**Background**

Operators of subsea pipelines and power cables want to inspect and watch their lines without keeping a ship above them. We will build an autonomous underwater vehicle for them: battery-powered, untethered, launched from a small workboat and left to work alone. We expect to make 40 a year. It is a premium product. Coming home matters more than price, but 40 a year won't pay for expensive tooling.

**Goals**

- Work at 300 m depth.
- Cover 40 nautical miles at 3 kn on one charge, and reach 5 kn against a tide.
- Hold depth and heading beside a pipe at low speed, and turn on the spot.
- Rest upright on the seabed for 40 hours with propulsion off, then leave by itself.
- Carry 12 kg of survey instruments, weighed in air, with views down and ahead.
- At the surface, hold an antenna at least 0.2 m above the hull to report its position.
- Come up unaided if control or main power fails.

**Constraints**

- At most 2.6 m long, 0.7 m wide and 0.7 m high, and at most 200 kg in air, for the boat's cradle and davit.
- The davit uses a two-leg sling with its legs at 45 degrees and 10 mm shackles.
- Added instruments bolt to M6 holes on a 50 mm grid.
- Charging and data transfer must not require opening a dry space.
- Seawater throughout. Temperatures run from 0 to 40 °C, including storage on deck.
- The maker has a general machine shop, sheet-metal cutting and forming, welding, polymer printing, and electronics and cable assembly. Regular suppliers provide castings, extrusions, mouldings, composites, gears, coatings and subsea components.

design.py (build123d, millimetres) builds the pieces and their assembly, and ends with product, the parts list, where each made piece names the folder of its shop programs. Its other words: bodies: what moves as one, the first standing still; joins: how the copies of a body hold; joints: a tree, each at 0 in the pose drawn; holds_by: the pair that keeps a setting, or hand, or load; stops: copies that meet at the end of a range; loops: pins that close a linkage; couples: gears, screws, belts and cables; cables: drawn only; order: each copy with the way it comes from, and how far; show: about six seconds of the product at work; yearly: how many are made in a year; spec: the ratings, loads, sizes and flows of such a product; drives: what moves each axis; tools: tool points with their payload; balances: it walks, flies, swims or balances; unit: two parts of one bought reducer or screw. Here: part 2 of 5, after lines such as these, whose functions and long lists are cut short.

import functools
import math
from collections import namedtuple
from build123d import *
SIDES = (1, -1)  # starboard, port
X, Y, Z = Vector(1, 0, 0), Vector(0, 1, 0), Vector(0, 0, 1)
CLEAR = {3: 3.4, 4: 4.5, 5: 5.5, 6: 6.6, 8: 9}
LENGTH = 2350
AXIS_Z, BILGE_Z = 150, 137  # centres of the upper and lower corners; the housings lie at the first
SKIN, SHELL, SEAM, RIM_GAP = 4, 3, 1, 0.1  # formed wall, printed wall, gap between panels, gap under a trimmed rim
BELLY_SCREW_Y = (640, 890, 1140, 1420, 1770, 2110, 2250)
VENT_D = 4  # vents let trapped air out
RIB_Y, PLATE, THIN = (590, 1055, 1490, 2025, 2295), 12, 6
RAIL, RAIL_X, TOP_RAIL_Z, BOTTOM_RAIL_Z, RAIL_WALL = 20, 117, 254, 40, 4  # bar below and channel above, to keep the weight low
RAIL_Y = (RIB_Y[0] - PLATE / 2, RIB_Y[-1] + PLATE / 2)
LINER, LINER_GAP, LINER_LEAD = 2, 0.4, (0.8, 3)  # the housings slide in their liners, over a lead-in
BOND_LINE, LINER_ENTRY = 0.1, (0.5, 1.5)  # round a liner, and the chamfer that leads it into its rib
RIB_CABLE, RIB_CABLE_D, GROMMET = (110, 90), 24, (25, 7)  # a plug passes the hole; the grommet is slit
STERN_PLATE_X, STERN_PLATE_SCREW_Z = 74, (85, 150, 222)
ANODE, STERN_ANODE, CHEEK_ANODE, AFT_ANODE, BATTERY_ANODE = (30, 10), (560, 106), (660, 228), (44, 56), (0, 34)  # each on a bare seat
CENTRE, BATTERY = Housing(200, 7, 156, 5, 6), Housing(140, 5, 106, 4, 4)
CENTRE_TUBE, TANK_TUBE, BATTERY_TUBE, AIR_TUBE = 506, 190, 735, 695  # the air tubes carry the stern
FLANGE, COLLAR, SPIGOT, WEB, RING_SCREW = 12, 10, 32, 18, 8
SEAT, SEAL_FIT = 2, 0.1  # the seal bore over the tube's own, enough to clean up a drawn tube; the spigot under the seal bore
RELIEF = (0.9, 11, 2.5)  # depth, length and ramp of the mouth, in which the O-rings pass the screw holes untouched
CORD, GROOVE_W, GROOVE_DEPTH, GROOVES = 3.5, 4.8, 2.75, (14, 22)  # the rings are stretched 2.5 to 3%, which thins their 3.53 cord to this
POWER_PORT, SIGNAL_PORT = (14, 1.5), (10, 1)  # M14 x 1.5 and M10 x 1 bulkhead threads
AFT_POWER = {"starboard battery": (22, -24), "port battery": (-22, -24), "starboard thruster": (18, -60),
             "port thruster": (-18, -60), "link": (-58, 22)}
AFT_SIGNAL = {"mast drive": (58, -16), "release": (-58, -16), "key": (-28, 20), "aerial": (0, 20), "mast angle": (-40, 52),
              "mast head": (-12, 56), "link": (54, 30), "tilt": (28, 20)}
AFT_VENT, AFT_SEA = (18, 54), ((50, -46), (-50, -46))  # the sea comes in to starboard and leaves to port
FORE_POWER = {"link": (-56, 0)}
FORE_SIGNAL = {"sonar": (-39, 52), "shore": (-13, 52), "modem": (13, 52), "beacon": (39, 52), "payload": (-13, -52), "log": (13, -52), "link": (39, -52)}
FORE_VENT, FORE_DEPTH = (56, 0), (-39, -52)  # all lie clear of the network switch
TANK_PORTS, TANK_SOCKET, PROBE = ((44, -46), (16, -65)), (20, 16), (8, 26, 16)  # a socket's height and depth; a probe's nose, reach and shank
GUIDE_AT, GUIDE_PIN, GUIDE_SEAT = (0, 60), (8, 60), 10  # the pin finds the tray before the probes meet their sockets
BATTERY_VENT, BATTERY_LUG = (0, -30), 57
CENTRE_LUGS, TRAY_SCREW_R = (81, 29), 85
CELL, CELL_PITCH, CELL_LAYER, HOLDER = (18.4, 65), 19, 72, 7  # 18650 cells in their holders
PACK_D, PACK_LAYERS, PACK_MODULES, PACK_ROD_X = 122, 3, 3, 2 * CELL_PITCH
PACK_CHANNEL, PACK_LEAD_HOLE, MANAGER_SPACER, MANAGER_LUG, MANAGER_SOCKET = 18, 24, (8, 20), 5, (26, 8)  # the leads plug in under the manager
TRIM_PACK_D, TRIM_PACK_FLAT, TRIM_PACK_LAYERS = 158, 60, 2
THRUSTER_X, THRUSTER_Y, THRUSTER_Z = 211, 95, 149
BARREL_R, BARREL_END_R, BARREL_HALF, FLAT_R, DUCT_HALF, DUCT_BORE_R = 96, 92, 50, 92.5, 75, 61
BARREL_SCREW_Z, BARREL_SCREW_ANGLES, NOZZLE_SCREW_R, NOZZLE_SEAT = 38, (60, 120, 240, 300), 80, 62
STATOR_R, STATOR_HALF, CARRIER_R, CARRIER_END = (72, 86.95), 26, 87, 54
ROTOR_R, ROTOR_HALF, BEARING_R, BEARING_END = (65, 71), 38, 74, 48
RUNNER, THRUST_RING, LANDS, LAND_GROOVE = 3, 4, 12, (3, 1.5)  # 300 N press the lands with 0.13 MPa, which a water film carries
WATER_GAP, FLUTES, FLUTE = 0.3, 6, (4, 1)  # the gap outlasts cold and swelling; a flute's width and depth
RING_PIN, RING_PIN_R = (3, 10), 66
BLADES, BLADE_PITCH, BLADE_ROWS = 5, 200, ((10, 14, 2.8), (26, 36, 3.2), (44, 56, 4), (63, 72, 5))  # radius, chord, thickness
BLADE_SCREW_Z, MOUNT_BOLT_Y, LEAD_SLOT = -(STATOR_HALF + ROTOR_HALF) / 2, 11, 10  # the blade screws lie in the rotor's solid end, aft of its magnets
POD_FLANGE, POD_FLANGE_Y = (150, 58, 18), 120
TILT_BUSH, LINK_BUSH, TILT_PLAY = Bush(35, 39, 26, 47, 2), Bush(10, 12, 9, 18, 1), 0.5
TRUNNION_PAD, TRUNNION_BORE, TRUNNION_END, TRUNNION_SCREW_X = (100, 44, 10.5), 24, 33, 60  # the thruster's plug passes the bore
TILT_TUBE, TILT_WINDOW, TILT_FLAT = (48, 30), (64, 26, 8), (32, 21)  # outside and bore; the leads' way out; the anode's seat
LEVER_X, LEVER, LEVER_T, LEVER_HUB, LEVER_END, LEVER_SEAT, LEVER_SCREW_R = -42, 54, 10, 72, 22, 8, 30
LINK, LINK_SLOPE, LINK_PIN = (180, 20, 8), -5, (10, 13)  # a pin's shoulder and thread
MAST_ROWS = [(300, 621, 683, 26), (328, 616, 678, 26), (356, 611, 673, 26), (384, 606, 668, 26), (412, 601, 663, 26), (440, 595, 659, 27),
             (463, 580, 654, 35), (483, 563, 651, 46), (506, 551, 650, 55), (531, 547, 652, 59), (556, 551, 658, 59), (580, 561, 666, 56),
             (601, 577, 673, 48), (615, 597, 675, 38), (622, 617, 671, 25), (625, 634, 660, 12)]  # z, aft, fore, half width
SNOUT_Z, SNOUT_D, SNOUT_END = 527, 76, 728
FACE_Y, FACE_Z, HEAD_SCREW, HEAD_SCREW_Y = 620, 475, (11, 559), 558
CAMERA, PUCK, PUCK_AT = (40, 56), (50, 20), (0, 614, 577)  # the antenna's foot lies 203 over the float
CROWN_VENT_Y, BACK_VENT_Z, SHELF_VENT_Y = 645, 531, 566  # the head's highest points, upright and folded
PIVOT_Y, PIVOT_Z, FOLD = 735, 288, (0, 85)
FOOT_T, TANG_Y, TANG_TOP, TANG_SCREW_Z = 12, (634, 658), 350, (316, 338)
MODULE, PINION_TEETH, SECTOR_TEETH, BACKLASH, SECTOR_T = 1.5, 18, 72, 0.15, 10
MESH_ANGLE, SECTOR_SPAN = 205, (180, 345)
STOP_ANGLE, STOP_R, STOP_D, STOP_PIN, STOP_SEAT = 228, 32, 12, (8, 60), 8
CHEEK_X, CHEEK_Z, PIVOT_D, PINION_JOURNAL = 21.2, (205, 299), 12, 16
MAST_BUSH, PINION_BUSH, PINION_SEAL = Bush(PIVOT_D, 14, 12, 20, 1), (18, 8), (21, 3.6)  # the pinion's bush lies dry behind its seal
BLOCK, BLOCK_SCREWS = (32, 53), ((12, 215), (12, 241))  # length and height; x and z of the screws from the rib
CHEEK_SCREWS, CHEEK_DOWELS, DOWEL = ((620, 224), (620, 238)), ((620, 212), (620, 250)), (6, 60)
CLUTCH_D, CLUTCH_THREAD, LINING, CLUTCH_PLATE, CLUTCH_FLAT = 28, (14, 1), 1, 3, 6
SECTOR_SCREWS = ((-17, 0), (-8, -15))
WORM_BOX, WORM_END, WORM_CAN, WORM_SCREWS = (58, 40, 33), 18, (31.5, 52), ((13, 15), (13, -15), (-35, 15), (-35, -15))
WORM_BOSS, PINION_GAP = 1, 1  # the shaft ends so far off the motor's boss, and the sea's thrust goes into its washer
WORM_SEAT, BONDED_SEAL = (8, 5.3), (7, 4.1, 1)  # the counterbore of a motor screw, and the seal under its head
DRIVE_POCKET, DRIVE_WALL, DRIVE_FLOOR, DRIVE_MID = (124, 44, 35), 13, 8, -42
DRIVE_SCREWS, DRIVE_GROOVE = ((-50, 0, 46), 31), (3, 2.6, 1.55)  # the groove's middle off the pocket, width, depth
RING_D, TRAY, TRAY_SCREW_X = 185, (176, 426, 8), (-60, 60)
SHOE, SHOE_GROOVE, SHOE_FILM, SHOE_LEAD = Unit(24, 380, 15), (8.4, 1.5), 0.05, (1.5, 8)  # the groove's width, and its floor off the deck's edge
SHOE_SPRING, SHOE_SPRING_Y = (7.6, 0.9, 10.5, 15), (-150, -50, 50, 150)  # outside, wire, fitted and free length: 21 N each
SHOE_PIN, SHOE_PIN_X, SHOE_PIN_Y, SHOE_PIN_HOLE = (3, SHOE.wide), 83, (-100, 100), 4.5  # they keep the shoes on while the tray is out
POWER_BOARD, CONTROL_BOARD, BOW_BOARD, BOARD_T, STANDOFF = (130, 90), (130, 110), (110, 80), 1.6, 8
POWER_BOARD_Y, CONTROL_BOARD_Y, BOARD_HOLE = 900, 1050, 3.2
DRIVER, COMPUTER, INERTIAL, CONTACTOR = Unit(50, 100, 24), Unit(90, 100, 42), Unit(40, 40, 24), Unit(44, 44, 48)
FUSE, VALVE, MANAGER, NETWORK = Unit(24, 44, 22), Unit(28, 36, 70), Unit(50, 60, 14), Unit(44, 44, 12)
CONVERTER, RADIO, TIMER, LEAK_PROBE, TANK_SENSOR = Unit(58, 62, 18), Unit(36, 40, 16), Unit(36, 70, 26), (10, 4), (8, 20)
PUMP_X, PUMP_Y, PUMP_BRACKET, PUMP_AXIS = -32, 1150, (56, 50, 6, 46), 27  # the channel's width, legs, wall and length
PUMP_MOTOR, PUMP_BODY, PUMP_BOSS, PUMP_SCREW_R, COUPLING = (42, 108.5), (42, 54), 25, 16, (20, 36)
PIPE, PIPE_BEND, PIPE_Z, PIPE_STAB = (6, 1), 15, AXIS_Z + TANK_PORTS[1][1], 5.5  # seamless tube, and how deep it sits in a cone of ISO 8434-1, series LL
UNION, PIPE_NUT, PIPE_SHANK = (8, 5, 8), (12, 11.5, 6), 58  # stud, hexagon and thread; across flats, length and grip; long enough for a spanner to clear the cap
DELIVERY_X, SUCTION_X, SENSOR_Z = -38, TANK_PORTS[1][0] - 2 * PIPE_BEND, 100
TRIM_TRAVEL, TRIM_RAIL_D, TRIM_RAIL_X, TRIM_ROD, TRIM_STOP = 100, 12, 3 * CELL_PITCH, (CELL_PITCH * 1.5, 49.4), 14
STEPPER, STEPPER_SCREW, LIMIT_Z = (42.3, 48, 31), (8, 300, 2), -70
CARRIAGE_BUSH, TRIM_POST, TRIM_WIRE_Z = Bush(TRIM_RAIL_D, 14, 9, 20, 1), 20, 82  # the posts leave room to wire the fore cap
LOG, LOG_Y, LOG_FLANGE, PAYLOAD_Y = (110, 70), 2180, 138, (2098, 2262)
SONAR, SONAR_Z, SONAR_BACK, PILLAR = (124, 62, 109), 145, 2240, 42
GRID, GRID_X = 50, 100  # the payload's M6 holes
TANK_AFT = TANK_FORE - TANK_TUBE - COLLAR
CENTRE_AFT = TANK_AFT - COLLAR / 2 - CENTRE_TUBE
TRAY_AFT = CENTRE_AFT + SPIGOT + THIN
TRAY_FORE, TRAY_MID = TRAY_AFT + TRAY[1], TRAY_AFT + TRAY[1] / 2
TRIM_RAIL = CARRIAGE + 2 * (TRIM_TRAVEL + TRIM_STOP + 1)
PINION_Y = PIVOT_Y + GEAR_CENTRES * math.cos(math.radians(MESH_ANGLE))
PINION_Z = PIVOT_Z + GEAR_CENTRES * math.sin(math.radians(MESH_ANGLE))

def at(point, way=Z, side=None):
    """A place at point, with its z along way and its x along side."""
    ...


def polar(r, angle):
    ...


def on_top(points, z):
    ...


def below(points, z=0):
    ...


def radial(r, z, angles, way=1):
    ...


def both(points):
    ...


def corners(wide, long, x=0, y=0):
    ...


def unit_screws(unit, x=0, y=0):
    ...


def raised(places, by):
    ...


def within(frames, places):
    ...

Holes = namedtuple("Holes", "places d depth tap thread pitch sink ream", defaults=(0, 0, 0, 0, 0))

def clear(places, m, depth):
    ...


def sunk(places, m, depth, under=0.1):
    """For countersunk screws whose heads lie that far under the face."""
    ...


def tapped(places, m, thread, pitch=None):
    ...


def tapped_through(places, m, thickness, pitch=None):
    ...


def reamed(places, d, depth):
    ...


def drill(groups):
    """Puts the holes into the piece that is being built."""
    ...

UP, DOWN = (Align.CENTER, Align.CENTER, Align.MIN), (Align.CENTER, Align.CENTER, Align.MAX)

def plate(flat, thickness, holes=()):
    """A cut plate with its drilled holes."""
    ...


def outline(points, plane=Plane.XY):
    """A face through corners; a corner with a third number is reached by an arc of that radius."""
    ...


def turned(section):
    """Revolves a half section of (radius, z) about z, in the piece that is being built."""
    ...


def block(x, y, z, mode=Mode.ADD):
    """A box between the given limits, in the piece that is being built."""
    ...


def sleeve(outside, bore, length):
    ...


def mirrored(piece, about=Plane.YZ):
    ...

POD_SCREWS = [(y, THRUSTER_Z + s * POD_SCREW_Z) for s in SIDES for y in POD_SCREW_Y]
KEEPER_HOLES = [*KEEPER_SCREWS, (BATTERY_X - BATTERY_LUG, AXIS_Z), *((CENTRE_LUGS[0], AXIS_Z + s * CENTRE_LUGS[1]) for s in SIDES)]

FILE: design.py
def keeper_flat():
    with BuildSketch() as flat:
        add(outline([(70, 110), (129, 110), (129, 61), (152, 61), (152, 239), (129, 239), (129, 190), (70, 190)]))
        fillet(flat.vertices(), 6)
        with Locations(*KEEPER_HOLES):
            Circle(3, mode=Mode.SUBTRACT)
    return flat.sketch


def make_keeper():
    return plate(keeper_flat(), THIN)


def liner_bore(housing):
    r = housing.d / 2 + LINER_GAP
    return [(r + LINER_LEAD[0], 0), (r, LINER_LEAD[1]), (r, PLATE)]


def liner_outside(housing):
    r = housing.d / 2 + LINER - BOND_LINE
    return [(r, 0), (r, PLATE - LINER_ENTRY[1]), (r - LINER_ENTRY[0], PLATE)]


def liner(housing):
    with BuildPart() as part:
        turned([*liner_bore(housing), *reversed(liner_outside(housing))])
    return part.part


def make_cable_grommet():
    return sleeve(*GROMMET, PLATE)


def make_centre_liner():
    return liner(CENTRE)


def make_battery_liner():
    return liner(BATTERY)


# ======== Pressure housings

def seal_r(housing):
    return (housing.d - 2 * housing.wall + SEAT) / 2


def ring_angles(housing):
    return [(k + 0.5) * 360 / housing.screws for k in range(housing.screws)]


def tube_mouth(housing, end):
    """From a tube's end inward: the relief, a 20 deg lead-in, the seal bore."""
    r, (deep, long, ramp) = seal_r(housing), RELIEF
    return [(r + deep + 0.3, end), (r + deep, end - 0.8), (r + deep, end - long), (r, end - long - ramp), (r, end - SPIGOT - 2), (r - SEAT / 2, end - SPIGOT - 3)]


def tube_holes(housing, length):
    places = [p for s in SIDES for p in radial(housing.d / 2, s * (length / 2 - RING_SCREW), ring_angles(housing))]
    return [sunk(places, housing.screw, housing.wall, 0.3)]


def flipped(section):
    return [(r, -z) for r, z in section[::-1]]


def tube(housing, length):
    mouth = [(housing.d / 2, length / 2 - 0.5), (housing.d / 2 - 0.5, length / 2), *tube_mouth(housing, length / 2)]
    with BuildPart() as part:
        turned(mouth + flipped(mouth))
        drill(tube_holes(housing, length))
    return part.part


def make_centre_tube():
    return tube(CENTRE, CENTRE_TUBE)


def make_tank_tube():
    return tube(CENTRE, TANK_TUBE)


def make_battery_tube():
    return tube(BATTERY, BATTERY_TUBE)


def make_air_tube():
    return tube(BATTERY, AIR_TUBE)


def spigot_outside(housing, shoulder):
    """A spigot that points to +z, from its end down to the shoulder."""
    r, end, (deep, long, ramp) = seal_r(housing) - SEAL_FIT / 2, shoulder + SPIGOT, RELIEF
    step = shoulder + long - 0.3
    return [(r - 1, end), (r, end - 1), (r, step + ramp), (r + deep, step), (r + deep, shoulder), (housing.d / 2, shoulder)]


def spigot_recess(housing, shoulder, floor):
    r, end = housing.recess / 2, shoulder + SPIGOT
    return [(r + 0.5, end), (r, end - 0.5), (r, floor)]


def groove_r(housing):
    return seal_r(housing) - GROOVE_DEPTH


def seal_places(shoulder):
    return [Pos(0, 0, shoulder + g + GROOVE_W / 2) for g in GROOVES]


def seal_grooves(housing, places):
    for place in places:
        add(place * Pos(0, 0, -GROOVE_W / 2) * sleeve(housing.d, 2 * groove_r(housing), GROOVE_W), mode=Mode.SUBTRACT)


def spigot_holes(housing, heights):
    return tapped([p for z in heights for p in radial(seal_r(housing) - SEAL_FIT / 2 + RELIEF[0], z, ring_angles(housing))], housing.screw, 9)


CAP_FLOOR = WEB - FLANGE


def cap_flange(housing):
    return [(housing.d / 2, 1 - FLANGE), (housing.d / 2 - 1, -FLANGE)]


def ports(points, thread, face=-FLANGE):
    return tapped_through(below(points, face), thread[0], WEB, thread[1])


def anode_hole(point):
    return tapped(below([point], -FLANGE), 5, 8)


def end_cap(housing, holes):
    """The shoulder lies at z = 0, the spigot points to +z."""
    with BuildPart() as part:
        turned([(0, CAP_FLOOR), *spigot_recess(housing, 0, CAP_FLOOR)[::-1], *spigot_outside(housing, 0), *cap_flange(housing), (0, -FLANGE)])
        seal_grooves(housing, seal_places(0))
        drill(holes)
    return part.part


def from_aft(points):
    """Places on an aft cap, whose own x points to port."""
    return [(-x, z) for x, z in points]


TRAY_SCREWS = [polar(TRAY_SCREW_R, a) for a in (50, 130, 230, 310)]
CENTRE_CAP_HOLES = [spigot_holes(CENTRE, [RING_SCREW]), tapped(on_top(TRAY_SCREWS, SPIGOT), 4, 10)]
AFT_CAP_HOLES = [*CENTRE_CAP_HOLES, ports(from_aft(AFT_POWER.values()), POWER_PORT), ports(from_aft([*AFT_SIGNAL.values(), AFT_VENT, *AFT_SEA]), SIGNAL_PORT),
                 anode_hole(*from_aft([AFT_ANODE]))]
FORE_CAP_HOLES = [*CENTRE_CAP_HOLES, ports(FORE_POWER.values(), POWER_PORT), ports([*FORE_SIGNAL.values(), FORE_VENT, FORE_DEPTH], SIGNAL_PORT),
                  tapped(below(corners(*(2 * v for v in CENTRE_LUGS)), -FLANGE), 5, 12), anode_hole((0, 0)), tapped(on_top(unit_screws(NETWORK), CAP_FLOOR), 4, 7)]
PACK_RODS = both([(PACK_ROD_X, 0)])
BATTERY_CAP_HOLES = [spigot_holes(BATTERY, [RING_SCREW]), ports([(0, 0)], POWER_PORT), ports([BATTERY_VENT], SIGNAL_PORT),
                     tapped(below(both([(BATTERY_LUG, 0)]), -FLANGE), 5, 12), tapped(on_top(PACK_RODS, CAP_FLOOR), 5, 10), anode_hole(BATTERY_ANODE)]


def make_aft_cap():
    return end_cap(CENTRE, AFT_CAP_HOLES)


def make_fore_cap():
    return end_cap(CENTRE, FORE_CAP_HOLES)


def make_battery_cap():
    return end_cap(BATTERY, BATTERY_CAP_HOLES)


JOINT_SEALS = seal_places(COLLAR / 2) + within([Rot(180, 0, 0)], seal_places(COLLAR / 2))
JOINT_SCREW_Z = [s * (COLLAR / 2 + RING_SCREW) for s in SIDES]
BULKHEAD_HOLES = [spigot_holes(CENTRE, JOINT_SCREW_Z), ports(from_aft(TANK_PORTS), SIGNAL_PORT, -WEB / 2),
                  reamed(below([GUIDE_AT], -WEB / 2), GUIDE_PIN[0], GUIDE_SEAT)]
COUPLER_HOLES = [spigot_holes(BATTERY, JOINT_SCREW_Z)]


def make_bulkhead():
    half = [(0, WEB / 2), *spigot_recess(CENTRE, COLLAR / 2, WEB / 2)[::-1], *spigot_outside(CENTRE, COLLAR / 2)]
    with BuildPart() as part:
        turned(half + flipped(half))
        seal_grooves(CENTRE, JOINT_SEALS)
        drill(BULKHEAD_HOLES)
    return part.part


def make_battery_coupler():
    half = [*spigot_recess(BATTERY, COLLAR / 2, 0)[1::-1], *spigot_outside(BATTERY, COLLAR / 2)]
    with BuildPart() as part:
        turned(half + flipped(half))
        seal_grooves(BATTERY, JOINT_SEALS)
        drill(COUPLER_HOLES)
    return part.part


PACK_L = PACK_LAYERS * CELL_LAYER
PACK_DISC_HOLES = [tapped_through(on_top(unit_screws(MANAGER), THIN), 4, THIN)]


def pack_disc_flat():
    with BuildSketch() as flat:
        Circle(BATTERY.d / 2 - BATTERY.wall - 0.5)
        with Locations(*PACK_RODS):
            Circle(3, mode=Mode.SUBTRACT)
        Circle(PACK_LEAD_HOLE / 2, mode=Mode.SUBTRACT)  # the packs' leads
    return flat.sketch


def make_pack_disc():
    return plate(pack_disc_flat(), THIN, PACK_DISC_HOLES)


def make_pack_grommet():  # it lines the leads' hole
    return sleeve(PACK_LEAD_HOLE + 1, PACK_CHANNEL + 1, THIN)


# ======== Electronics tray and ballast pump

TRAY_TOP, TRAY_UNDER = AXIS_Z + TRAY[2] / 2, AXIS_Z - TRAY[2] / 2
DRIVER_AT, COMPUTER_AT, INERTIAL_AT, RADIO_AT = [(s * 40, 905) for s in SIDES], (-24, 1180), (52, 1142), (52, 1213)
CONTACTOR_AT, FUSE_AT, VALVE_AT, CONVERTER_AT = (48, 1045), (10, 1025), (38, 1118), (42, 1208)
WIRE_SLOT_Y, WIRE_HOLE = 975, (8, 1118)
PUMP_FOOT_SCREWS = both([(17, 0)])


def board_screws(size, y=0):
    return corners(size[0] - 10, size[1] - 10, 0, y)


BOARD_POSTS = board_screws(POWER_BOARD, POWER_BOARD_Y) + board_screws(CONTROL_BOARD, CONTROL_BOARD_Y)
UPPER_UNIT_SCREWS = unit_screws(COMPUTER, *COMPUTER_AT) + unit_screws(INERTIAL, *INERTIAL_AT) + unit_screws(RADIO, *RADIO_AT)
LOWER_UNIT_SCREWS = [p for unit, place in ((DRIVER, DRIVER_AT[0]), (DRIVER, DRIVER_AT[1]), (CONTACTOR, CONTACTOR_AT), (FUSE, FUSE_AT), (VALVE, VALVE_AT),
                                           (CONVERTER, CONVERTER_AT))
                     for p in unit_screws(unit, *place)] + [(PUMP_X + x, PUMP_Y + y) for x, y in PUMP_FOOT_SCREWS]
TRAY_DECK_HOLES = [tapped_through(on_top(BOARD_POSTS, TRAY[2]), 3, TRAY[2]), tapped_through(on_top(UPPER_UNIT_SCREWS + LOWER_UNIT_SCREWS, TRAY[2]), 4, TRAY[2]),
                   tapped([at((x, y, TRAY[2] / 2), Y * s) for x in TRAY_SCREW_X for y, s in ((TRAY_AFT, -1), (TRAY_FORE, 1))], 4, 12),
                   Holes(on_top(both([(SHOE_PIN_X, TRAY_MID + y) for y in SHOE_PIN_Y]), TRAY[2]), SHOE_PIN_HOLE, TRAY[2] + 1)]
SHOE_R, SHOE_FLOOR = CENTRE.d / 2 - CENTRE.wall - SHOE_FILM, TRAY[0] / 2 + SHOE_GROOVE[1]
SHOE_BACK, SPRING_SEAT = CENTRE.d / 2 - CENTRE.wall - SHOE.high, SHOE_FLOOR - SHOE_SPRING[2]


def tray_deck_flat():
    with BuildSketch() as flat:
        with Locations((0, TRAY_MID)):
            Rectangle(*TRAY[:2])
        with Locations(*both([(SPRING_SEAT + SHOE_SPRING[2] / 2, TRAY_MID + y) for y in SHOE_SPRING_Y])):
            Rectangle(SHOE_SPRING[2], SHOE_GROOVE[0], mode=Mode.SUBTRACT)  # the shoes' springs
        with Locations((0, WIRE_SLOT_Y)):
            SlotOverall(112, 14, mode=Mode.SUBTRACT)  # wires between the two faces
        with Locations(WIRE_HOLE):
            Circle(9, mode=Mode.SUBTRACT)
    return flat.sketch


def make_tray_deck():
    return plate(tray_deck_flat(), TRAY[2], TRAY_DECK_HOLES)


SHOE_FACE = [(-SHOE.long / 2, SHOE_R - SHOE_LEAD[0]), (SHOE_LEAD[1] - SHOE.long / 2, SHOE_R), (SHOE.long / 2 - SHOE_LEAD[1], SHOE_R), (SHOE.long / 2, SHOE_R - SHOE_LEAD[0])]
SHOE_HOLES = [Holes([at((y, SHOE.wide / 2, SHOE_PIN_X), Y) for y in SHOE_PIN_Y], SHOE_PIN[0], SHOE.wide + 1)]


def make_heat_shoe():
    """The tube's axis is its x; its face, toward +z, has the radius of the bore."""
    with BuildPart() as part:
        revolve(outline([(-SHOE.long / 2, 0), *SHOE_FACE, (SHOE.long / 2, 0)]), Axis.X)
        block((-SHOE.long, SHOE.long), (-SHOE.wide / 2, SHOE.wide / 2), (SHOE_BACK, CENTRE.d), Mode.INTERSECT)
        block((-SHOE.long, SHOE.long), (-SHOE_GROOVE[0] / 2, SHOE_GROOVE[0] / 2), (SHOE_BACK, SHOE_FLOOR), Mode.SUBTRACT)
        drill(SHOE_HOLES)
    return part.part


def make_shoe_spring():
    outside, wire, fitted, _ = SHOE_SPRING
    return sleeve(outside, outside - 2 * wire, fitted)


TRAY_RING_HOLES = [clear(on_top(TRAY_SCREWS + [(x, 0) for x in TRAY_SCREW_X], THIN), 4, THIN)]


def tray_ring_flat():
    with BuildSketch() as flat:
        Circle(RING_D / 2)
        Circle(CENTRE.recess / 2, mode=Mode.SUBTRACT)
        Rectangle(CENTRE.recess + 4, 14)
    return flat.sketch


def make_tray_ring():
    return plate(tray_ring_flat(), THIN, TRAY_RING_HOLES)


STAB_HOLES = [clear(on_top([(x, 0) for x in TRAY_SCREW_X], THIN), 4, THIN), tapped_through(on_top(from_aft(TANK_PORTS), THIN), SIGNAL_PORT[0], THIN, SIGNAL_PORT[1]),
              Holes(on_top([GUIDE_AT], THIN), GUIDE_PIN[0] + 0.5, THIN + 1, sink=16)]


def stab_flat():
    with BuildSketch() as flat:
        Circle(RING_D / 2)
        with Locations(*both([(42, 40)])):
            Circle(26, mode=Mode.SUBTRACT)
    return flat.sketch


def make_stab_plate():
    """The tray's fore end. Its probes are piped on the bench, and plug into the tank as the tray slides home."""
    return plate(stab_flat(), THIN, STAB_HOLES)


PUMP_SCREWS = [polar(PUMP_SCREW_R, a) for a in (45, 135, 225, 315)]
PUMP_FACES = [at((0, s * PUMP_BRACKET[0] / 2, PUMP_AXIS), Y * s) for s in SIDES]
MOTOR_SCREWS = within(PUMP_FACES[:1], on_top(PUMP_SCREWS, 0))
PUMP_BRACKET_HOLES = [Holes(PUMP_FACES, PUMP_BOSS, PUMP_BRACKET[2] + 1), clear(MOTOR_SCREWS, 4, PUMP_BRACKET[2]),
                      tapped_through(within(PUMP_FACES[1:], on_top(PUMP_SCREWS, 0)), 4, PUMP_BRACKET[2]), clear(below(PUMP_FOOT_SCREWS), 4, PUMP_BRACKET[2])]


def make_pump_bracket():
    wide, legs, wall, long = PUMP_BRACKET
    with BuildPart() as part:
        Box(long, wide, legs, align=UP)
        with Locations((0, 0, wall)):
            Box(long, wide - 2 * wall, legs, align=UP, mode=Mode.SUBTRACT)
        drill(PUMP_BRACKET_HOLES)
    return part.part


COUPLING_OUTSIDE = [(COUPLING[0] / 2 - 0.5, COUPLING[1] / 2), (COUPLING[0] / 2, COUPLING[1] / 2 - 0.5), (COUPLING[0] / 2, -COUPLING[1] / 2)]
COUPLING_SCREWS = [at((COUPLING[0] / 2, 0, s * 12), X) for s in SIDES]
COUPLING_HOLES = [tapped(COUPLING_SCREWS, 4, 8)]


def make_pump_coupling():
    with BuildPart() as part:
        turned([(4, COUPLING[1] / 2), *COUPLING_OUTSIDE, (4, -COUPLING[1] / 2)])
        drill(COUPLING_HOLES)
    return part.part


# ======== Ballast pipes: each is the corners of its centre line, and ends on the floor of a cone

PUMP_HEAD = (20, 10)  # the length of the block under the pump that holds its ports, and its wall round them

PUMP_PORT_Y, SEA_END = PUMP_Y + PUMP_BRACKET[0] / 2 + PUMP_BODY[1] - PUMP_HEAD[0], CENTRE_AFT - FLANGE + PIPE_SHANK - PIPE_STAB
PROBE_END, DIP_END, UNION_END = TRAY_FORE + THIN - PROBE[2] + PIPE_STAB, TANK_AFT - WEB / 2 + PIPE_SHANK - PIPE_STAB, UNION[1] + UNION[2] - PIPE_STAB
PIPE_LEG, PIPE_JOG, DIP_FOOT = 30, 38, (0, -88)  # from an end to the first corner; the length of a step; the tank's bottom


def port(place, y):
    return place[0], y, AXIS_Z + place[1]


def stepped_pipe(place, start, x, end):
    """From a port, by a step, to a union on the pipes' level."""
    way = math.copysign(1, end - start)
    return [port(place, start), port(place, start + way * PIPE_LEG), (x, start + way * (PIPE_LEG + PIPE_JOG), PIPE_Z), (x, end, PIPE_Z)]


SUCTION_TURN = PUMP_PORT_Y - UNION_END - PIPE_LEG - PIPE_BEND
PIPES = {"Flood pipe": stepped_pipe(AFT_SEA[0], SEA_END, VALVE_AT[0], VALVE_AT[1] - VALVE.long / 2 - UNION_END),
         "Tank pipe": stepped_pipe(TANK_PORTS[0], PROBE_END, VALVE_AT[0], VALVE_AT[1] + VALVE.long / 2 + UNION_END),
         "Suction pipe": [port(TANK_PORTS[1], PROBE_END), port(TANK_PORTS[1], SUCTION_TURN), (SUCTION_X, SUCTION_TURN, PIPE_Z), (SUCTION_X, PUMP_PORT_Y - UNION_END, PIPE_Z)],
         "Delivery pipe": stepped_pipe(AFT_SEA[1], SEA_END, DELIVERY_X, PUMP_PORT_Y - UNION_END),
         "Dip pipe": [port(TANK_PORTS[1], DIP_END), port(TANK_PORTS[1], DIP_END + PIPE_LEG), port(DIP_FOOT, DIP_END + PIPE_LEG + PIPE_JOG)]}


def pipe_line(name):
    """Its straights and bends: the start, the end, and the middle of a bend."""
    points = [Vector(p) for p in PIPES[name]]
    spans, here = [], points[0]
    for a, p, b in zip(points, points[1:], points[2:]):
        u, v = (p - a).normalized(), (b - p).normalized()
        half = math.radians(u.get_angle(v)) / 2
        start, end = p - u * PIPE_BEND * math.tan(half), p + v * PIPE_BEND * math.tan(half)
        spans += [(here, start)] * ((start - here).length > 0.01) + [(start, p + (v - u).normalized() * PIPE_BEND * (1 / math.cos(half) - 1), end)]
        here = end
    return spans + [(here, points[-1])]


def pipe(name):
    with BuildPart() as part:
        with BuildLine() as line:
            for span in pipe_line(name):
                Line(*span) if len(span) == 2 else ThreePointArc(*span)
        with BuildSketch(Plane(PIPES[name][0], z_dir=Y)):
            Circle(PIPE[0] / 2)
            Circle(PIPE[0] / 2 - PIPE[1], mode=Mode.SUBTRACT)
        sweep(path=line.wire())
    return part.part


def make_flood_pipe():
    return pipe("Flood pipe")


def make_tank_pipe():
    return pipe("Tank pipe")


def make_suction_pipe():
    return pipe("Suction pipe")


def make_delivery_pipe():
    return pipe("Delivery pipe")


def make_dip_pipe():
    return pipe("Dip pipe")


# ======== Trim slide

TRIM_RAILS, TRIM_RODS = both([(TRIM_RAIL_X, 0)]), [TRIM_ROD, (-TRIM_ROD[0], -TRIM_ROD[1])]
NUT_SCREWS, STEPPER_SCREWS = [polar(8, a) for a in (0, 90, 180, 270)], corners(STEPPER[2], STEPPER[2])
TRIM_END_HOLES = [clear(on_top(TRIM_RAILS, THIN), 6, THIN), clear(on_top(TRAY_SCREWS, THIN), 4, THIN), tapped_through(on_top([(0, LIMIT_Z)], THIN), 8, THIN, 1),
                  clear(on_top(STEPPER_SCREWS, THIN), 3, THIN), tapped_through(on_top(board_screws(BOW_BOARD), THIN), 3, THIN)]


def trim_end_flat():
    with BuildSketch() as flat:
        Circle(RING_D / 2)
        Circle(11.1, mode=Mode.SUBTRACT)  # the stepper's 22 mm pilot
        with Locations((0, 56)):
            SlotOverall(84, 30, mode=Mode.SUBTRACT)  # the battery's flat cable
        with Locations((0, TRIM_WIRE_Z)):
            SlotOverall(20, 8, mode=Mode.SUBTRACT)  # the wires of stepper and switch
    return flat.sketch


def make_trim_end_plate():
    return plate(trim_end_flat(), THIN, TRIM_END_HOLES)


CARRIAGE_HOLES = [reamed(on_top(TRIM_RAILS, THIN), CARRIAGE_BUSH.d, THIN), clear(on_top(TRIM_RODS, THIN), 5, THIN), tapped_through(on_top(NUT_SCREWS, THIN), 3, THIN)]


def carriage_flat():
    with BuildSketch() as flat:
        Circle(TRIM_PACK_D / 2)
        with Locations((0, TRIM_PACK_FLAT + 20)):
            Rectangle(TRIM_PACK_D, 40, mode=Mode.SUBTRACT)  # wires pass over it
        Circle(5.25, mode=Mode.SUBTRACT)  # the nut's barrel
    return flat.sketch


def make_carriage_plate():
    return plate(carriage_flat(), THIN, CARRIAGE_HOLES)


TRIM_RAIL_R = (TRIM_RAIL_D - 0.04) / 2
TRIM_RAIL_THREAD = 14


def make_trim_rail():
    with BuildPart() as part:
        Cylinder(TRIM_RAIL_R, TRIM_RAIL)
        chamfer(part.edges().filter_by(GeomType.CIRCLE), 0.5)
        drill([tapped([at((0, 0, s * TRIM_RAIL / 2), Z * s) for s in SIDES], 6, TRIM_RAIL_THREAD)])
    return part.part


def make_trim_stop():
    return sleeve(20, TRIM_RAIL_D - 0.4, TRIM_STOP)  # it grips the rail


# ======== Thrusters: z along the duct, the mounting flat toward -x

BARREL_ARC = (BARREL_HALF ** 2 + (BARREL_R - BARREL_END_R) ** 2) / (2 * (BARREL_R - BARREL_END_R))
BARREL_INSIDE = [(CARRIER_R + 0.5, BARREL_HALF), (CARRIER_R, BARREL_HALF - 0.5)]
BARREL_SCREW_R = 93  # over the heads
BARREL_SCREWS = [p for s in SIDES for p in radial(BARREL_SCREW_R, s * BARREL_SCREW_Z, BARREL_SCREW_ANGLES)]
FLAT_SCREWS = [p for s in SIDES for p in radial(FLAT_R - 0.1, s * BARREL_SCREW_Z, [0])]
BARREL_HOLES = [sunk(raised(BARREL_SCREWS, 1.5), 4, 8, 1.5), sunk(raised(FLAT_SCREWS, 0.1), 4, 5),
                clear([at((-FLAT_R, y, z), -X) for y, z in corners(2 * MOUNT_BOLT_Y, 2 * BARREL_SCREW_Z)], 6, 7)]


def make_thruster_barrel():
    with BuildPart() as part:
        with BuildSketch(Plane.XZ):
            with BuildLine():
                ends = [(BARREL_END_R, s * BARREL_HALF) for s in SIDES]
                Bezier(ends[0], (2 * BARREL_R - BARREL_END_R, 0), ends[1])
                Polyline(ends[0], *BARREL_INSIDE, *flipped(BARREL_INSIDE), ends[1])
            make_face()
        revolve(axis=Axis.Z)
        Box(2 * FLAT_R, 3 * BARREL_R, 3 * BARREL_HALF, mode=Mode.INTERSECT)
        with BuildSketch(Plane.YZ.offset(-FLAT_R)):
            with Locations((0, BARREL_HALF / 2)):
                SlotCenterToCenter(BARREL_HALF, LEAD_SLOT, rotation=90)  # the stator's lead slides in along it
        extrude(amount=LEAD_SLOT, mode=Mode.SUBTRACT)
        drill(BARREL_HOLES)
    return part.part


SPIGOT_R = CARRIER_R - 0.04
CARRIER_OUTSIDE = [(SPIGOT_R - 0.5, STATOR_HALF), (SPIGOT_R, STATOR_HALF + 0.5), (SPIGOT_R, CARRIER_END - 0.5), (SPIGOT_R - 0.5, CARRIER_END)]
CARRIER_INSIDE = [(BEARING_R + 0.5, STATOR_HALF), (BEARING_R, STATOR_HALF + 0.5), (BEARING_R, BEARING_END), (DUCT_BORE_R, BEARING_END), (DUCT_BORE_R, CARRIER_END)]
NOZZLE_SCREWS = [polar(NOZZLE_SCREW_R, 30 + 60 * k) for k in range(6)]
RING_PINS = [polar(RING_PIN_R, a) for a in (90, 270)]
CARRIER_HOLES = [Holes(on_top(RING_PINS, CARRIER_END), RING_PIN[0], CARRIER_END - BEARING_END + 1),
                 tapped(radial(SPIGOT_R, BARREL_SCREW_Z, (0, *BARREL_SCREW_ANGLES)), 4, 9.5), tapped(on_top(NOZZLE_SCREWS, CARRIER_END), 4, 10),
                 tapped_through([at((-SPIGOT_R, s * MOUNT_BOLT_Y, BARREL_SCREW_Z), -X) for s in SIDES], 6, 15)]


def make_bearing_carrier():
    with BuildPart() as part:
        turned(CARRIER_OUTSIDE + CARRIER_INSIDE[::-1])
        drill(CARRIER_HOLES)
    return part.part


BEARING_OUTSIDE = [(BEARING_R + 0.04, STATOR_HALF + 0.5), (BEARING_R + 0.04, BEARING_END - 0.8), (BEARING_R - 0.76, BEARING_END)]
RUN_R, THRUST_Z = ROTOR_R[1] + WATER_GAP, ROTOR_HALF + RUNNER + WATER_GAP
RING_SEAT = THRUST_Z + THRUST_RING
BEARING_INSIDE = [(RUN_R + 0.5, STATOR_HALF + 0.5), (RUN_R, STATOR_HALF + 1), (RUN_R, RING_SEAT), (DUCT_BORE_R, RING_SEAT), (DUCT_BORE_R, BEARING_END)]
FLUTE_R, FLUTE_END, FLUTE_ANGLE = (RUN_R - FLUTE[0], RUN_R + FLUTE[1] - FLUTE[0] / 2), THRUST_Z + LAND_GROOVE[1], 180 / LANDS
BEARING_HOLES = [Holes(on_top(RING_PINS, BEARING_END), RING_PIN[0] + 0.5, BEARING_END - RING_SEAT + 1)]


def make_bearing_ring():
    with BuildPart() as part:
        turned(BEARING_OUTSIDE + BEARING_INSIDE[::-1])
        with BuildSketch(Plane.XY.offset(STATOR_HALF)):
            with PolarLocations(sum(FLUTE_R) / 2, FLUTES, FLUTE_ANGLE):
                SlotCenterToCenter(FLUTE_R[1] - FLUTE_R[0], FLUTE[0])  # they lead water along the journal to the thrust ring's grooves
        extrude(amount=FLUTE_END - STATOR_HALF, mode=Mode.SUBTRACT)
        drill(BEARING_HOLES)
    return part.part


LIP_R = 78
NOZZLE_OUTSIDE = [(LIP_R, DUCT_HALF), (89, DUCT_HALF - 9, 11.3), (BARREL_END_R, BARREL_HALF, 300)]
NOZZLE_INSIDE = [(LIP_R, DUCT_HALF), (DUCT_BORE_R, DUCT_HALF - 17, -17), (DUCT_BORE_R, CARRIER_END)]
NOZZLE_PILOT = [(CARRIER_R + 0.05, BARREL_HALF), (CARRIER_R + 0.05, CARRIER_END)]
NOZZLE_BORE = 8


def backward(path):
    """The same path of corners and arcs from its other end."""
    return [path[-1][:2], *((*a[:2], *(-r for r in b[2:])) for a, b in zip(path[-2::-1], path[:0:-1]))]


def make_nozzle_ring():
    with BuildPart() as part:
        turned([*backward(NOZZLE_INSIDE), *NOZZLE_OUTSIDE[1:], *NOZZLE_PILOT])
        with Locations(*on_top(NOZZLE_SCREWS, DUCT_HALF)):
            CounterBoreHole(CLEAR[4] / 2, NOZZLE_BORE / 2, DUCT_HALF - NOZZLE_SEAT)
    return part.part


BLADE_SCREWS = radial(DUCT_BORE_R, BLADE_SCREW_Z, [(k + 0.5) * 360 / BLADES for k in range(BLADES)], -1)


@functools.cache
def make_port_propeller():
    """A hubless ring whose blades point inward."""
    with BuildPart() as blade:
        for r, chord, thick in BLADE_ROWS:
            with BuildSketch(Plane.YZ.offset(r)):
                Ellipse(chord / 2, thick / 2, rotation=-math.degrees(math.atan(BLADE_PITCH / (2 * math.pi * r))))
        loft()
        Cylinder(DUCT_BORE_R + 1, 2 * ROTOR_HALF, mode=Mode.INTERSECT)
    with BuildPart() as part:
        Cylinder(ROTOR_R[0] - 0.2, 2 * (ROTOR_HALF + RUNNER) - 1)
        Cylinder(DUCT_BORE_R, 2 * (ROTOR_HALF + RUNNER), mode=Mode.SUBTRACT)
        with PolarLocations(0, BLADES):
            add(blade.part)
        drill([sunk(BLADE_SCREWS, 4, ROTOR_R[0] - DUCT_BORE_R, 0)])
    return part.part


def make_starboard_propeller():
    return mirrored(make_port_propeller(), Plane.XZ)


# ======== Tilt: both pods turn on one hollow shaft, which an actuator works through a parallel link

POD_SHIFT = POD_FLANGE_Y - THRUSTER_Y
POD_HOLES = [clear(on_top([(y - THRUSTER_Y, z - THRUSTER_Z) for y, z in POD_SCREWS], POD_FLANGE[2]), 5, POD_FLANGE[2])]


def make_pod_bracket():
    """The two are lined up on a mandrel before their screws are tightened."""
    with BuildPart() as part:
        with BuildSketch():
            with Locations((POD_SHIFT, 0)):
                Rectangle(*POD_FLANGE[:2])
            Circle(TILT_BUSH.d / 2, mode=Mode.SUBTRACT)
        extrude(amount=POD_FLANGE[2])
        drill(POD_HOLES)
    return part.part


PAD_X, TRUNNION_R, TRUNNION_SCREW_ANGLES = THRUSTER_X - FLAT_R, (TILT_BUSH.bore - 0.08) / 2, (45, 135, 225, 315)
TRUNNION_OUTSIDE = [(TRUNNION_R - 0.8, TRUNNION_END - PAD_X), (TRUNNION_R, TRUNNION_END - PAD_X + 0.8), (TRUNNION_R, -TRUNNION_PAD[2]),
                    (TRUNNION_PAD[0] / 2, -TRUNNION_PAD[2]), (TRUNNION_PAD[0] / 2, 0)]
TRUNNION_HOLES = [sunk(below(corners(2 * BARREL_SCREW_Z, 2 * MOUNT_BOLT_Y), -TRUNNION_PAD[2]), 6, TRUNNION_PAD[2], 1),
                  tapped_through(radial(TRUNNION_R, TRUNNION_SCREW_X - PAD_X, TRUNNION_SCREW_ANGLES), 5, 6)]


def make_trunnion():
    with BuildPart() as part:
        turned([(TRUNNION_BORE / 2, TRUNNION_END - PAD_X), *TRUNNION_OUTSIDE, (TRUNNION_BORE / 2, 0)])
        Box(2 * TRUNNION_PAD[0], TRUNNION_PAD[1], 2 * PAD_X, mode=Mode.INTERSECT)
        drill(TRUNNION_HOLES)
    return part.part


TILT_HALF, TILT_R = STERN_PLATE_X - TILT_BUSH.thick - TILT_PLAY, TILT_TUBE[0] / 2
TILT_INSIDE = [(TILT_BUSH.bore / 2 + 0.8, TILT_HALF), (TILT_BUSH.bore / 2, TILT_HALF - 0.8), (TILT_BUSH.bore / 2, TRUNNION_END), (TILT_TUBE[1] / 2, TRUNNION_END)]
LEVER_SCREWS = [polar(LEVER_SCREW_R, a) for a in (0, 90, 180, 270)]
TILT_TUBE_HOLES = [sunk([p for s in SIDES for p in radial(TILT_R, s * TRUNNION_SCREW_X, TRUNNION_SCREW_ANGLES)], 5, 7, 0.7),
                   tapped_through(below(LEVER_SCREWS, LEVER_X), 5, LEVER_SEAT), tapped_through(radial(TILT_FLAT[1], 0, [180]), 5, 7)]


def tilt_outside(side):
    """From one end of the tilt tube to the rim of its collar."""
    face = LEVER_X + LEVER_SEAT * (side > 0)
    return [(TILT_R - 0.5, side * TILT_HALF), (TILT_R, side * (TILT_HALF - 0.5)), (TILT_R, face), (LEVER_HUB / 2, face)]


def make_tilt_tube():
    with BuildPart() as part:
        turned(tilt_outside(1) + tilt_outside(-1)[::-1] + (TILT_INSIDE + flipped(TILT_INSIDE))[::-1])
        with BuildSketch(Plane.YZ):
            RectangleRounded(*TILT_WINDOW, rotation=90)
        extrude(amount=TILT_R + 1, mode=Mode.SUBTRACT)
        block((-TILT_R - 1, -TILT_FLAT[1]), (-TILT_R, TILT_R), (-TILT_FLAT[0] / 2, TILT_FLAT[0] / 2), Mode.SUBTRACT)
        drill(TILT_TUBE_HOLES)
    return part.part


LEVER_HOLES = [clear(below(LEVER_SCREWS), 5, LEVER_T), tapped_through(below([(0, -LEVER)]), 8, LEVER_T)]


def lever_flat():
    slope = math.degrees(math.asin((LEVER_HUB - LEVER_END) / 2 / LEVER))
    (hx, hy), (ex, ey) = polar(LEVER_HUB / 2, -slope), polar(LEVER_END / 2, -slope)
    with BuildSketch() as flat:
        add(outline([(0, LEVER_HUB / 2, LEVER_HUB / 2), (hx, hy, LEVER_HUB / 2), (ex, ey - LEVER), (-ex, ey - LEVER, LEVER_END / 2), (-hx, hy)]))
        Circle(TILT_R + 0.15, mode=Mode.SUBTRACT)
    return flat.sketch


def make_tilt_lever():
    return plate(lever_flat(), LEVER_T, LEVER_HOLES)


LINK_HOLES = [reamed(on_top([(0, 0), (LINK[0], 0)], LINK[2]), LINK_BUSH.d, LINK[2])]


def link_flat():
    with BuildSketch() as flat:
        with Locations((LINK[0] / 2, 0)):
            SlotCenterToCenter(*LINK[:2])
    return flat.sketch


def make_tilt_link():
    return plate(link_flat(), LINK[2], LINK_HOLES)


# ======== Mast

def mast_section(z, aft, fore, half, wall=0):
    """A full oval, blunter than an ellipse."""
    a, b = half - wall, (fore - aft) / 2 - wall
    full = lambda v: math.copysign(abs(v) ** 0.88, v)
    points = [(a * full(x), (aft + fore) / 2 + b * full(y), z) for x, y in (polar(1, 90 + 30 * k) for k in range(12))]
    return Face(Wire([Edge.make_spline(points, periodic=True, parameters=list(range(13)))]))


SNOUT_AT = at((0, SNOUT_END, SNOUT_Z), Y)
HEAD_SCREWS = [at((s * HEAD_SCREW[0], HEAD_SCREW_Y, HEAD_SCREW[1]), -Y) for s in SIDES]
TANG_SCREWS = [at((19, sum(TANG_Y) / 2, z), X) for z in TANG_SCREW_Z]
MAST_LEAD, MAST_BORE = (-16.5, sum(TANG_Y) / 2), (-12, 19)  # the bore's x and size: the lead's plug passes it
MAST_VENTS = [Holes([at((0, CROWN_VENT_Y, MAST_ROWS[-1][0])), at((0, min(row[1] for row in MAST_ROWS), BACK_VENT_Z), -Y)], VENT_D, 3 * SHELL),
              Holes(below([(0, SHELF_VENT_Y)], PUCK_AT[2] - SHELL), VENT_D, SHELL + 0.5)]


@functools.cache
def mast_shell():
    with BuildPart() as snout:
        with Locations(SNOUT_AT):
            Cylinder(SNOUT_D / 2, 100, align=DOWN)
        fillet(snout.edges().group_by(Axis.Y)[-1], 13)
    with BuildPart() as room:
        loft([mast_section(z - 2 * (z > 590), *row, SHELL) for z, *row in MAST_ROWS[2:-1]])
        with Locations(*raised(HEAD_SCREWS, -50)):
            Cylinder(6, 160, mode=Mode.SUBTRACT)
        block((-60, 60), (540, FACE_Y - 1), (PUCK_AT[2] - SHELL, PUCK_AT[2]), Mode.SUBTRACT)  # the antenna's shelf
    with BuildPart() as shell:
        loft([mast_section(*row) for row in MAST_ROWS])
        add(snout.part)
        add(room.part, mode=Mode.SUBTRACT)
        with Locations(SNOUT_AT):
            CounterBoreHole(CAMERA[0] / 2 - 4, CAMERA[0] / 2 + 0.15, CAMERA[1], SNOUT_END - FACE_Y)
        drill(MAST_VENTS)
    return shell.part


def make_mast_body():
    foot = MAST_ROWS[0][0]
    with BuildPart() as part:
        add(mast_shell())
        block((-80, 80), (FACE_Y, 800), (FACE_Z, 700), Mode.SUBTRACT)
        block((-FOOT_T / 2 - 0.2, FOOT_T / 2 + 0.2), (TANG_Y[0] - 0.2, TANG_Y[1] + 0.2), (foot, TANG_TOP + 1), Mode.SUBTRACT)
        with Locations(*below([(MAST_BORE[0], MAST_LEAD[1])], foot)):
            Hole(MAST_BORE[1] / 2, 76)
        with Locations(*raised(HEAD_SCREWS, 15)):
            CounterBoreHole(CLEAR[4] / 2, 4, 15, 80)
        with Locations(*raised(TANG_SCREWS, 10)):
            CounterBoreHole(CLEAR[5] / 2, 4.75, 10, 24)
    return part.part


HEAD_INSERTS = [at((s * HEAD_SCREW[0], FACE_Y, HEAD_SCREW[1]), -Y) for s in SIDES]


def make_mast_face():
    with BuildPart() as part:
        add(mast_shell())
        block((-80, 80), (FACE_Y, 800), (FACE_Z + 0.3, 700), Mode.INTERSECT)
        with Locations(*HEAD_INSERTS):
            Hole(2.5, 12)
    return part.part


def from_pivot(points):
    return [(y - PIVOT_Y, z - PIVOT_Z) for y, z in points]


def foot_flat():
    stem, (aft, fore) = MAST_ROWS[0][0], TANG_Y
    with BuildSketch() as flat:
        add(outline(from_pivot([(aft, TANG_TOP), (fore, TANG_TOP), (fore, stem), (PIVOT_Y, stem), (PIVOT_Y, 268), (722, 268), (700, 279),
                                (aft - 8, 282), (aft - 8, stem), (aft, stem)])))
        Circle(15)
    return flat.sketch


PIVOT_SET_SCREW = at((15, 0, FOOT_T / 2), X)
FOOT_HOLES = [reamed(on_top([(0, 0)], FOOT_T), PIVOT_D, FOOT_T), tapped([PIVOT_SET_SCREW], 5, 11),
              tapped_through(on_top([*SECTOR_SCREWS, *from_pivot([(sum(TANG_Y) / 2, z) for z in TANG_SCREW_Z])], FOOT_T), 5, FOOT_T)]


def make_mast_foot():
    return plate(foot_flat(), FOOT_T, FOOT_HOLES)


def tooth_gap(teeth):
    """One gap between involute teeth of 20 deg, about +x."""
    pitch_r = MODULE * teeth / 2
    base, root, tip = pitch_r * math.cos(math.radians(20)), pitch_r - 1.25 * MODULE, pitch_r + 1.2 * MODULE
    roll = lambda r: math.sqrt((r / base) ** 2 - 1) - math.acos(base / r) if r > base else 0
    half = lambda r: math.degrees((math.pi * MODULE / 2 + BACKLASH) / (2 * pitch_r) + roll(r) - roll(pitch_r))
    low = max(base, root + 0.3 * MODULE)
    with BuildSketch() as gap:
        with BuildLine():
            for s in SIDES:
                ThreePointArc(*(polar(r, s * half(r)) for r in (low, pitch_r, tip)))
                Line(polar(low, s * half(low)), polar(root, s * half(low) * 0.7))
            Line(*(polar(root, s * half(low) * 0.7) for s in SIDES))
            Line(*(polar(tip, s * half(tip)) for s in SIDES))
        make_face()
    return gap.sketch


def cut_teeth(teeth, z0, z1):
    with BuildSketch(Plane.XY.offset(z0)) as gaps:
        with PolarLocations(0, teeth):
            add(tooth_gap(teeth))
    extrude(gaps.sketch, z1 - z0, dir=Z, mode=Mode.SUBTRACT)


def sector_flat():
    tip, (first, last) = MODULE * (SECTOR_TEETH / 2 + 1), SECTOR_SPAN
    with BuildSketch() as flat:
        add(outline([(0, 0), polar(tip, first), (*polar(tip, last), -tip)]))
        add(outline([(-30, 0), (0, 0), (0, 11), (-22, 8)]))
        Circle(12)
        with BuildLine() as middle:
            CenterArc((0, 0), STOP_R, STOP_ANGLE + FOLD[0], FOLD[1] - FOLD[0])
        SlotArc(middle.line.edge(), STOP_D + 0.6, mode=Mode.SUBTRACT)
    return flat.sketch


SECTOR_HOLES = [reamed(on_top([(0, 0)], SECTOR_T), PIVOT_D, SECTOR_T), sunk(on_top(SECTOR_SCREWS, SECTOR_T), 5, SECTOR_T)]


def make_mast_sector():
    with BuildPart() as part:
        extrude(sector_flat(), SECTOR_T, dir=Z)
        cut_teeth(SECTOR_TEETH, 0, SECTOR_T)
        drill(SECTOR_HOLES)
    return part.part


CHEEK_OUT, SHAFT_R = CHEEK_X + PLATE, (PIVOT_D - 0.04) / 2
INNER = CHEEK_X - MAST_BUSH.thick - 0.2  # the faces that run on the bushes
PIVOT_OUTSIDE = [(SHAFT_R - 0.5, CHEEK_OUT - 1), (SHAFT_R, CHEEK_OUT - 1.5), (SHAFT_R, -FOOT_T / 2), (9, -FOOT_T / 2), (9, -INNER),
                 (SHAFT_R, -INNER), (SHAFT_R, 1.5 - CHEEK_OUT), (SHAFT_R - 0.5, 1 - CHEEK_OUT)]
PIVOT_MAGNET, PIVOT_FLAT = (6, 3), (10, 5)  # the flat's length and its height over the axis


def make_pivot_shaft():
    with BuildPart() as part:
        turned([(0, CHEEK_OUT - 1), *PIVOT_OUTSIDE, (0, 1 - CHEEK_OUT)])
        block((PIVOT_FLAT[1], 10), (-10, 10), (-PIVOT_FLAT[0] / 2, PIVOT_FLAT[0] / 2), Mode.SUBTRACT)
        with Locations(*below([(0, 0)], 1 - CHEEK_OUT)):
            Hole(PIVOT_MAGNET[0] / 2 + 0.05, PIVOT_MAGNET[1])
    return part.part


PINION_R, PINION_START, PINION_T = MODULE * (PINION_TEETH / 2 + 1), FOOT_T / 2 - 0.5, SECTOR_T + 1
PINION_END, JOURNAL, CLUTCH_R = CHEEK_OUT - WORM_BOSS - PINION_GAP, (PINION_JOURNAL - 0.06) / 2, (CLUTCH_THREAD[0] - 0.04) / 2
CLUTCH_FACE, CLUTCH_BACK = PINION_START + PINION_T + LINING, PINION_START - LINING - CLUTCH_PLATE
PINION_OUTSIDE = [(JOURNAL - 0.5, PINION_END), (JOURNAL, PINION_END - 1.5), (JOURNAL, INNER + 0.2), (CLUTCH_D / 2, INNER + 0.2), (CLUTCH_D / 2, CLUTCH_FACE),
                  (CLUTCH_R, CLUTCH_FACE), (CLUTCH_R, 0.5 - INNER), (CLUTCH_R - 0.5, -INNER), (SHAFT_R, -INNER), (SHAFT_R, 1.5 - CHEEK_OUT),
                  (SHAFT_R - 0.5, 1 - CHEEK_OUT)]
D_BORE, D_FLAT, D_DEPTH = 8.04, 3.03, 14.5  # takes the motor's 8 mm D shaft
D_MOUTH, D_PILOT = (8.2, 3.5), (6, 17)


def d_hole():
    with BuildSketch() as hole:
        Circle(D_BORE / 2)
        split(bisect_by=Plane.YZ.offset(D_FLAT), keep=Keep.BOTTOM)
    return hole.sketch


def make_pinion_shaft():
    with BuildPart() as part:
        turned([(0, PINION_END), *PINION_OUTSIDE, (0, 1 - CHEEK_OUT)])
        block((CLUTCH_FLAT, 10), (-10, 10), (-INNER, PINION_START), Mode.SUBTRACT)  # it turns the clutch plate
        drill([Holes(on_top([(0, 0)], PINION_END), *size) for size in (D_MOUTH, D_PILOT)])
        extrude(Pos(0, 0, PINION_END) * d_hole(), D_DEPTH, dir=-Z, mode=Mode.SUBTRACT)
    return part.part


def make_mast_pinion():
    with BuildPart() as part:
        add(sleeve(2 * PINION_R, CLUTCH_THREAD[0], PINION_T))
        cut_teeth(PINION_TEETH, 0, PINION_T)
    return part.part


def clutch_flat():
    with BuildSketch() as hole:
        Circle(CLUTCH_THREAD[0] / 2 + 0.1)
        split(bisect_by=Plane.YZ.offset(CLUTCH_FLAT + 0.15), keep=Keep.BOTTOM)
    with BuildSketch() as flat:
        Circle(CLUTCH_D / 2)
        add(hole.sketch, mode=Mode.SUBTRACT)
    return flat.sketch


def make_clutch_plate():
    return plate(clutch_flat(), CLUTCH_PLATE)


PINION_AT, STOP_AT = (PINION_Y - PIVOT_Y, PINION_Z - PIVOT_Z), polar(STOP_R, STOP_ANGLE)
BLOCK_AFT = RIB_Y[0] + PLATE / 2 - PIVOT_Y
CHEEK_AFT = BLOCK_AFT + 1  # only the block touches the rib
DRIVE_COVER = (DRIVE_POCKET[0] + 2 * DRIVE_WALL, DRIVE_POCKET[1] + 2 * DRIVE_WALL, DRIVE_POCKET[2] + DRIVE_FLOOR)
COVER_SCREWS = [(x, s * DRIVE_SCREWS[1]) for x in DRIVE_SCREWS[0] for s in SIDES]
SENSOR_SCREWS = both([(19, 0)])


def on_drive(points, shift=0):
    """From the drive's own plan, in which the motor lies toward -x, to the cheek, on which it hangs down."""
    return [(PINION_AT[0] - y, PINION_AT[1] + x + shift) for x, y in points]


def cheek_flat(drive):
    low, top = (z - PIVOT_Z for z in CHEEK_Z)
    with BuildSketch() as flat:
        add(outline([(CHEEK_AFT, low), (-40, low), (26, -14), (26, top), (-110, top), (CHEEK_AFT, TOP_RAIL_Z - PIVOT_Z)]))
        if drive:
            with Locations(*on_drive([(0, 0)], DRIVE_MID)):
                Rectangle(DRIVE_COVER[1], DRIVE_COVER[0])
    return flat.sketch


def cheek_holes(drive):
    holes = [reamed(on_top([(0, 0)], PLATE), MAST_BUSH.d, PLATE), reamed(on_top(from_pivot(CHEEK_DOWELS), PLATE), DOWEL[0], PLATE),
             clear(on_top(from_pivot(CHEEK_SCREWS), PLATE), 6, PLATE)]
    if drive:
        return holes + [clear(below(on_drive(WORM_SCREWS)), 4, PLATE), tapped_through(on_top(on_drive(COVER_SCREWS, DRIVE_MID), PLATE), 4, PLATE)]
    return holes + [reamed(on_top([PINION_AT], PLATE), MAST_BUSH.d, PLATE), Holes(on_top([STOP_AT], PLATE), STOP_PIN[0] + 0.1, PLATE + 1),
                    tapped_through(on_top(SENSOR_SCREWS, PLATE), 4, PLATE), tapped_through(on_top(from_pivot([CHEEK_ANODE]), PLATE), 5, PLATE)]


CHEEK_SEATS = [Holes(below(on_drive(WORM_SCREWS)), *WORM_SEAT), Holes(below([STOP_AT]), STOP_PIN[0], STOP_SEAT)]
CHEEK_BORES = [Holes(below([PINION_AT]), *PINION_SEAL), Holes(below([PINION_AT]), PINION_BUSH[0], PLATE + 0.5)]


def make_drive_cheek():
    return plate(cheek_flat(True), PLATE, cheek_holes(True) + CHEEK_SEATS + CHEEK_BORES)


def make_sensor_cheek():
    return plate(cheek_flat(False), PLATE, cheek_holes(False))


BLOCK_MID = (BLOCK_AFT + BLOCK[0] / 2, CHEEK_Z[0] + BLOCK[1] / 2 - PIVOT_Z)
BLOCK_HOLES = [reamed(on_top(from_pivot(CHEEK_DOWELS), 2 * CHEEK_X), DOWEL[0], 2 * CHEEK_X),
               tapped(on_top(from_pivot(CHEEK_SCREWS), 2 * CHEEK_X) + below(from_pivot(CHEEK_SCREWS)), 6, 15),
               tapped([at((BLOCK_AFT, z - PIVOT_Z, CHEEK_X + x), -X) for x, z in both(BLOCK_SCREWS)], 6, 15)]

def make_cheek_block():
    """It spaces the cheeks, and its dowels line their bores up."""
    with BuildPart() as part:
        with Locations(BLOCK_MID):
            Box(*BLOCK, 2 * CHEEK_X, align=UP)
        drill(BLOCK_HOLES)
    return part.part


POCKET_R = 7
DRIVE_GLAND = at((-DRIVE_COVER[0] / 2, 0, 17), -X)
DRIVE_COVER_HOLES = [clear(below(COVER_SCREWS), 4, DRIVE_COVER[2]), tapped_through([DRIVE_GLAND], SIGNAL_PORT[0], DRIVE_WALL, SIGNAL_PORT[1])]


def round_pocket(by):
    return DRIVE_POCKET[0] + 2 * by, DRIVE_POCKET[1] + 2 * by, POCKET_R + by


def make_drive_cover():
    middle, wide, deep = DRIVE_GROOVE
    with BuildPart() as part:
        Box(*DRIVE_COVER, align=UP)
        with BuildSketch():
            RectangleRounded(*round_pocket(0))
        extrude(amount=DRIVE_POCKET[2], mode=Mode.SUBTRACT)
        with BuildSketch():
            RectangleRounded(*round_pocket(middle + wide / 2))
            RectangleRounded(*round_pocket(middle - wide / 2), mode=Mode.SUBTRACT)
        extrude(amount=deep, mode=Mode.SUBTRACT)
        drill(DRIVE_COVER_HOLES)
    return part.part


def make_stop_sleeve():
    return sleeve(STOP_D, STOP_PIN[0], SECTOR_T + 1)


# ======== Payload plates, drop weight and foam

PAYLOAD_SCREWS = [(s * RAIL_X, y) for s in SIDES for y in BELLY_SCREW_Y[-2:]]
LOG_SCREWS = [polar(LOG_FLANGE / 2 - 7, a) for a in (45, 135, 225, 315)]
PAYLOAD_GRID = both([(GRID_X, LOG_Y + k * GRID) for k in (-1, 0, 1)])  # M6 on the 50 mm payload grid
PAYLOAD_HOLES = [clear(on_top(PAYLOAD_SCREWS, THIN), 5, THIN), tapped_through(on_top([(x, LOG_Y + y) for x, y in LOG_SCREWS], THIN), 5, THIN),
                 tapped_through(on_top(PAYLOAD_GRID, THIN), 6, THIN)]


def payload_flat():
    with BuildSketch() as flat:
        with Locations((0, sum(PAYLOAD_Y) / 2)):
            RectangleRounded(2 * RAIL_X + RAIL, PAYLOAD_Y[1] - PAYLOAD_Y[0], 6)
        with Locations((0, LOG_Y)):
            Circle(LOG[0] / 2 + 0.5, mode=Mode.SUBTRACT)
    return flat.sketch


def make_payload_plate():
    return plate(payload_flat(), THIN, PAYLOAD_HOLES)


SONAR_PLATE_T = LENGTH - SKIN - PILLAR - RAIL_Y[1]
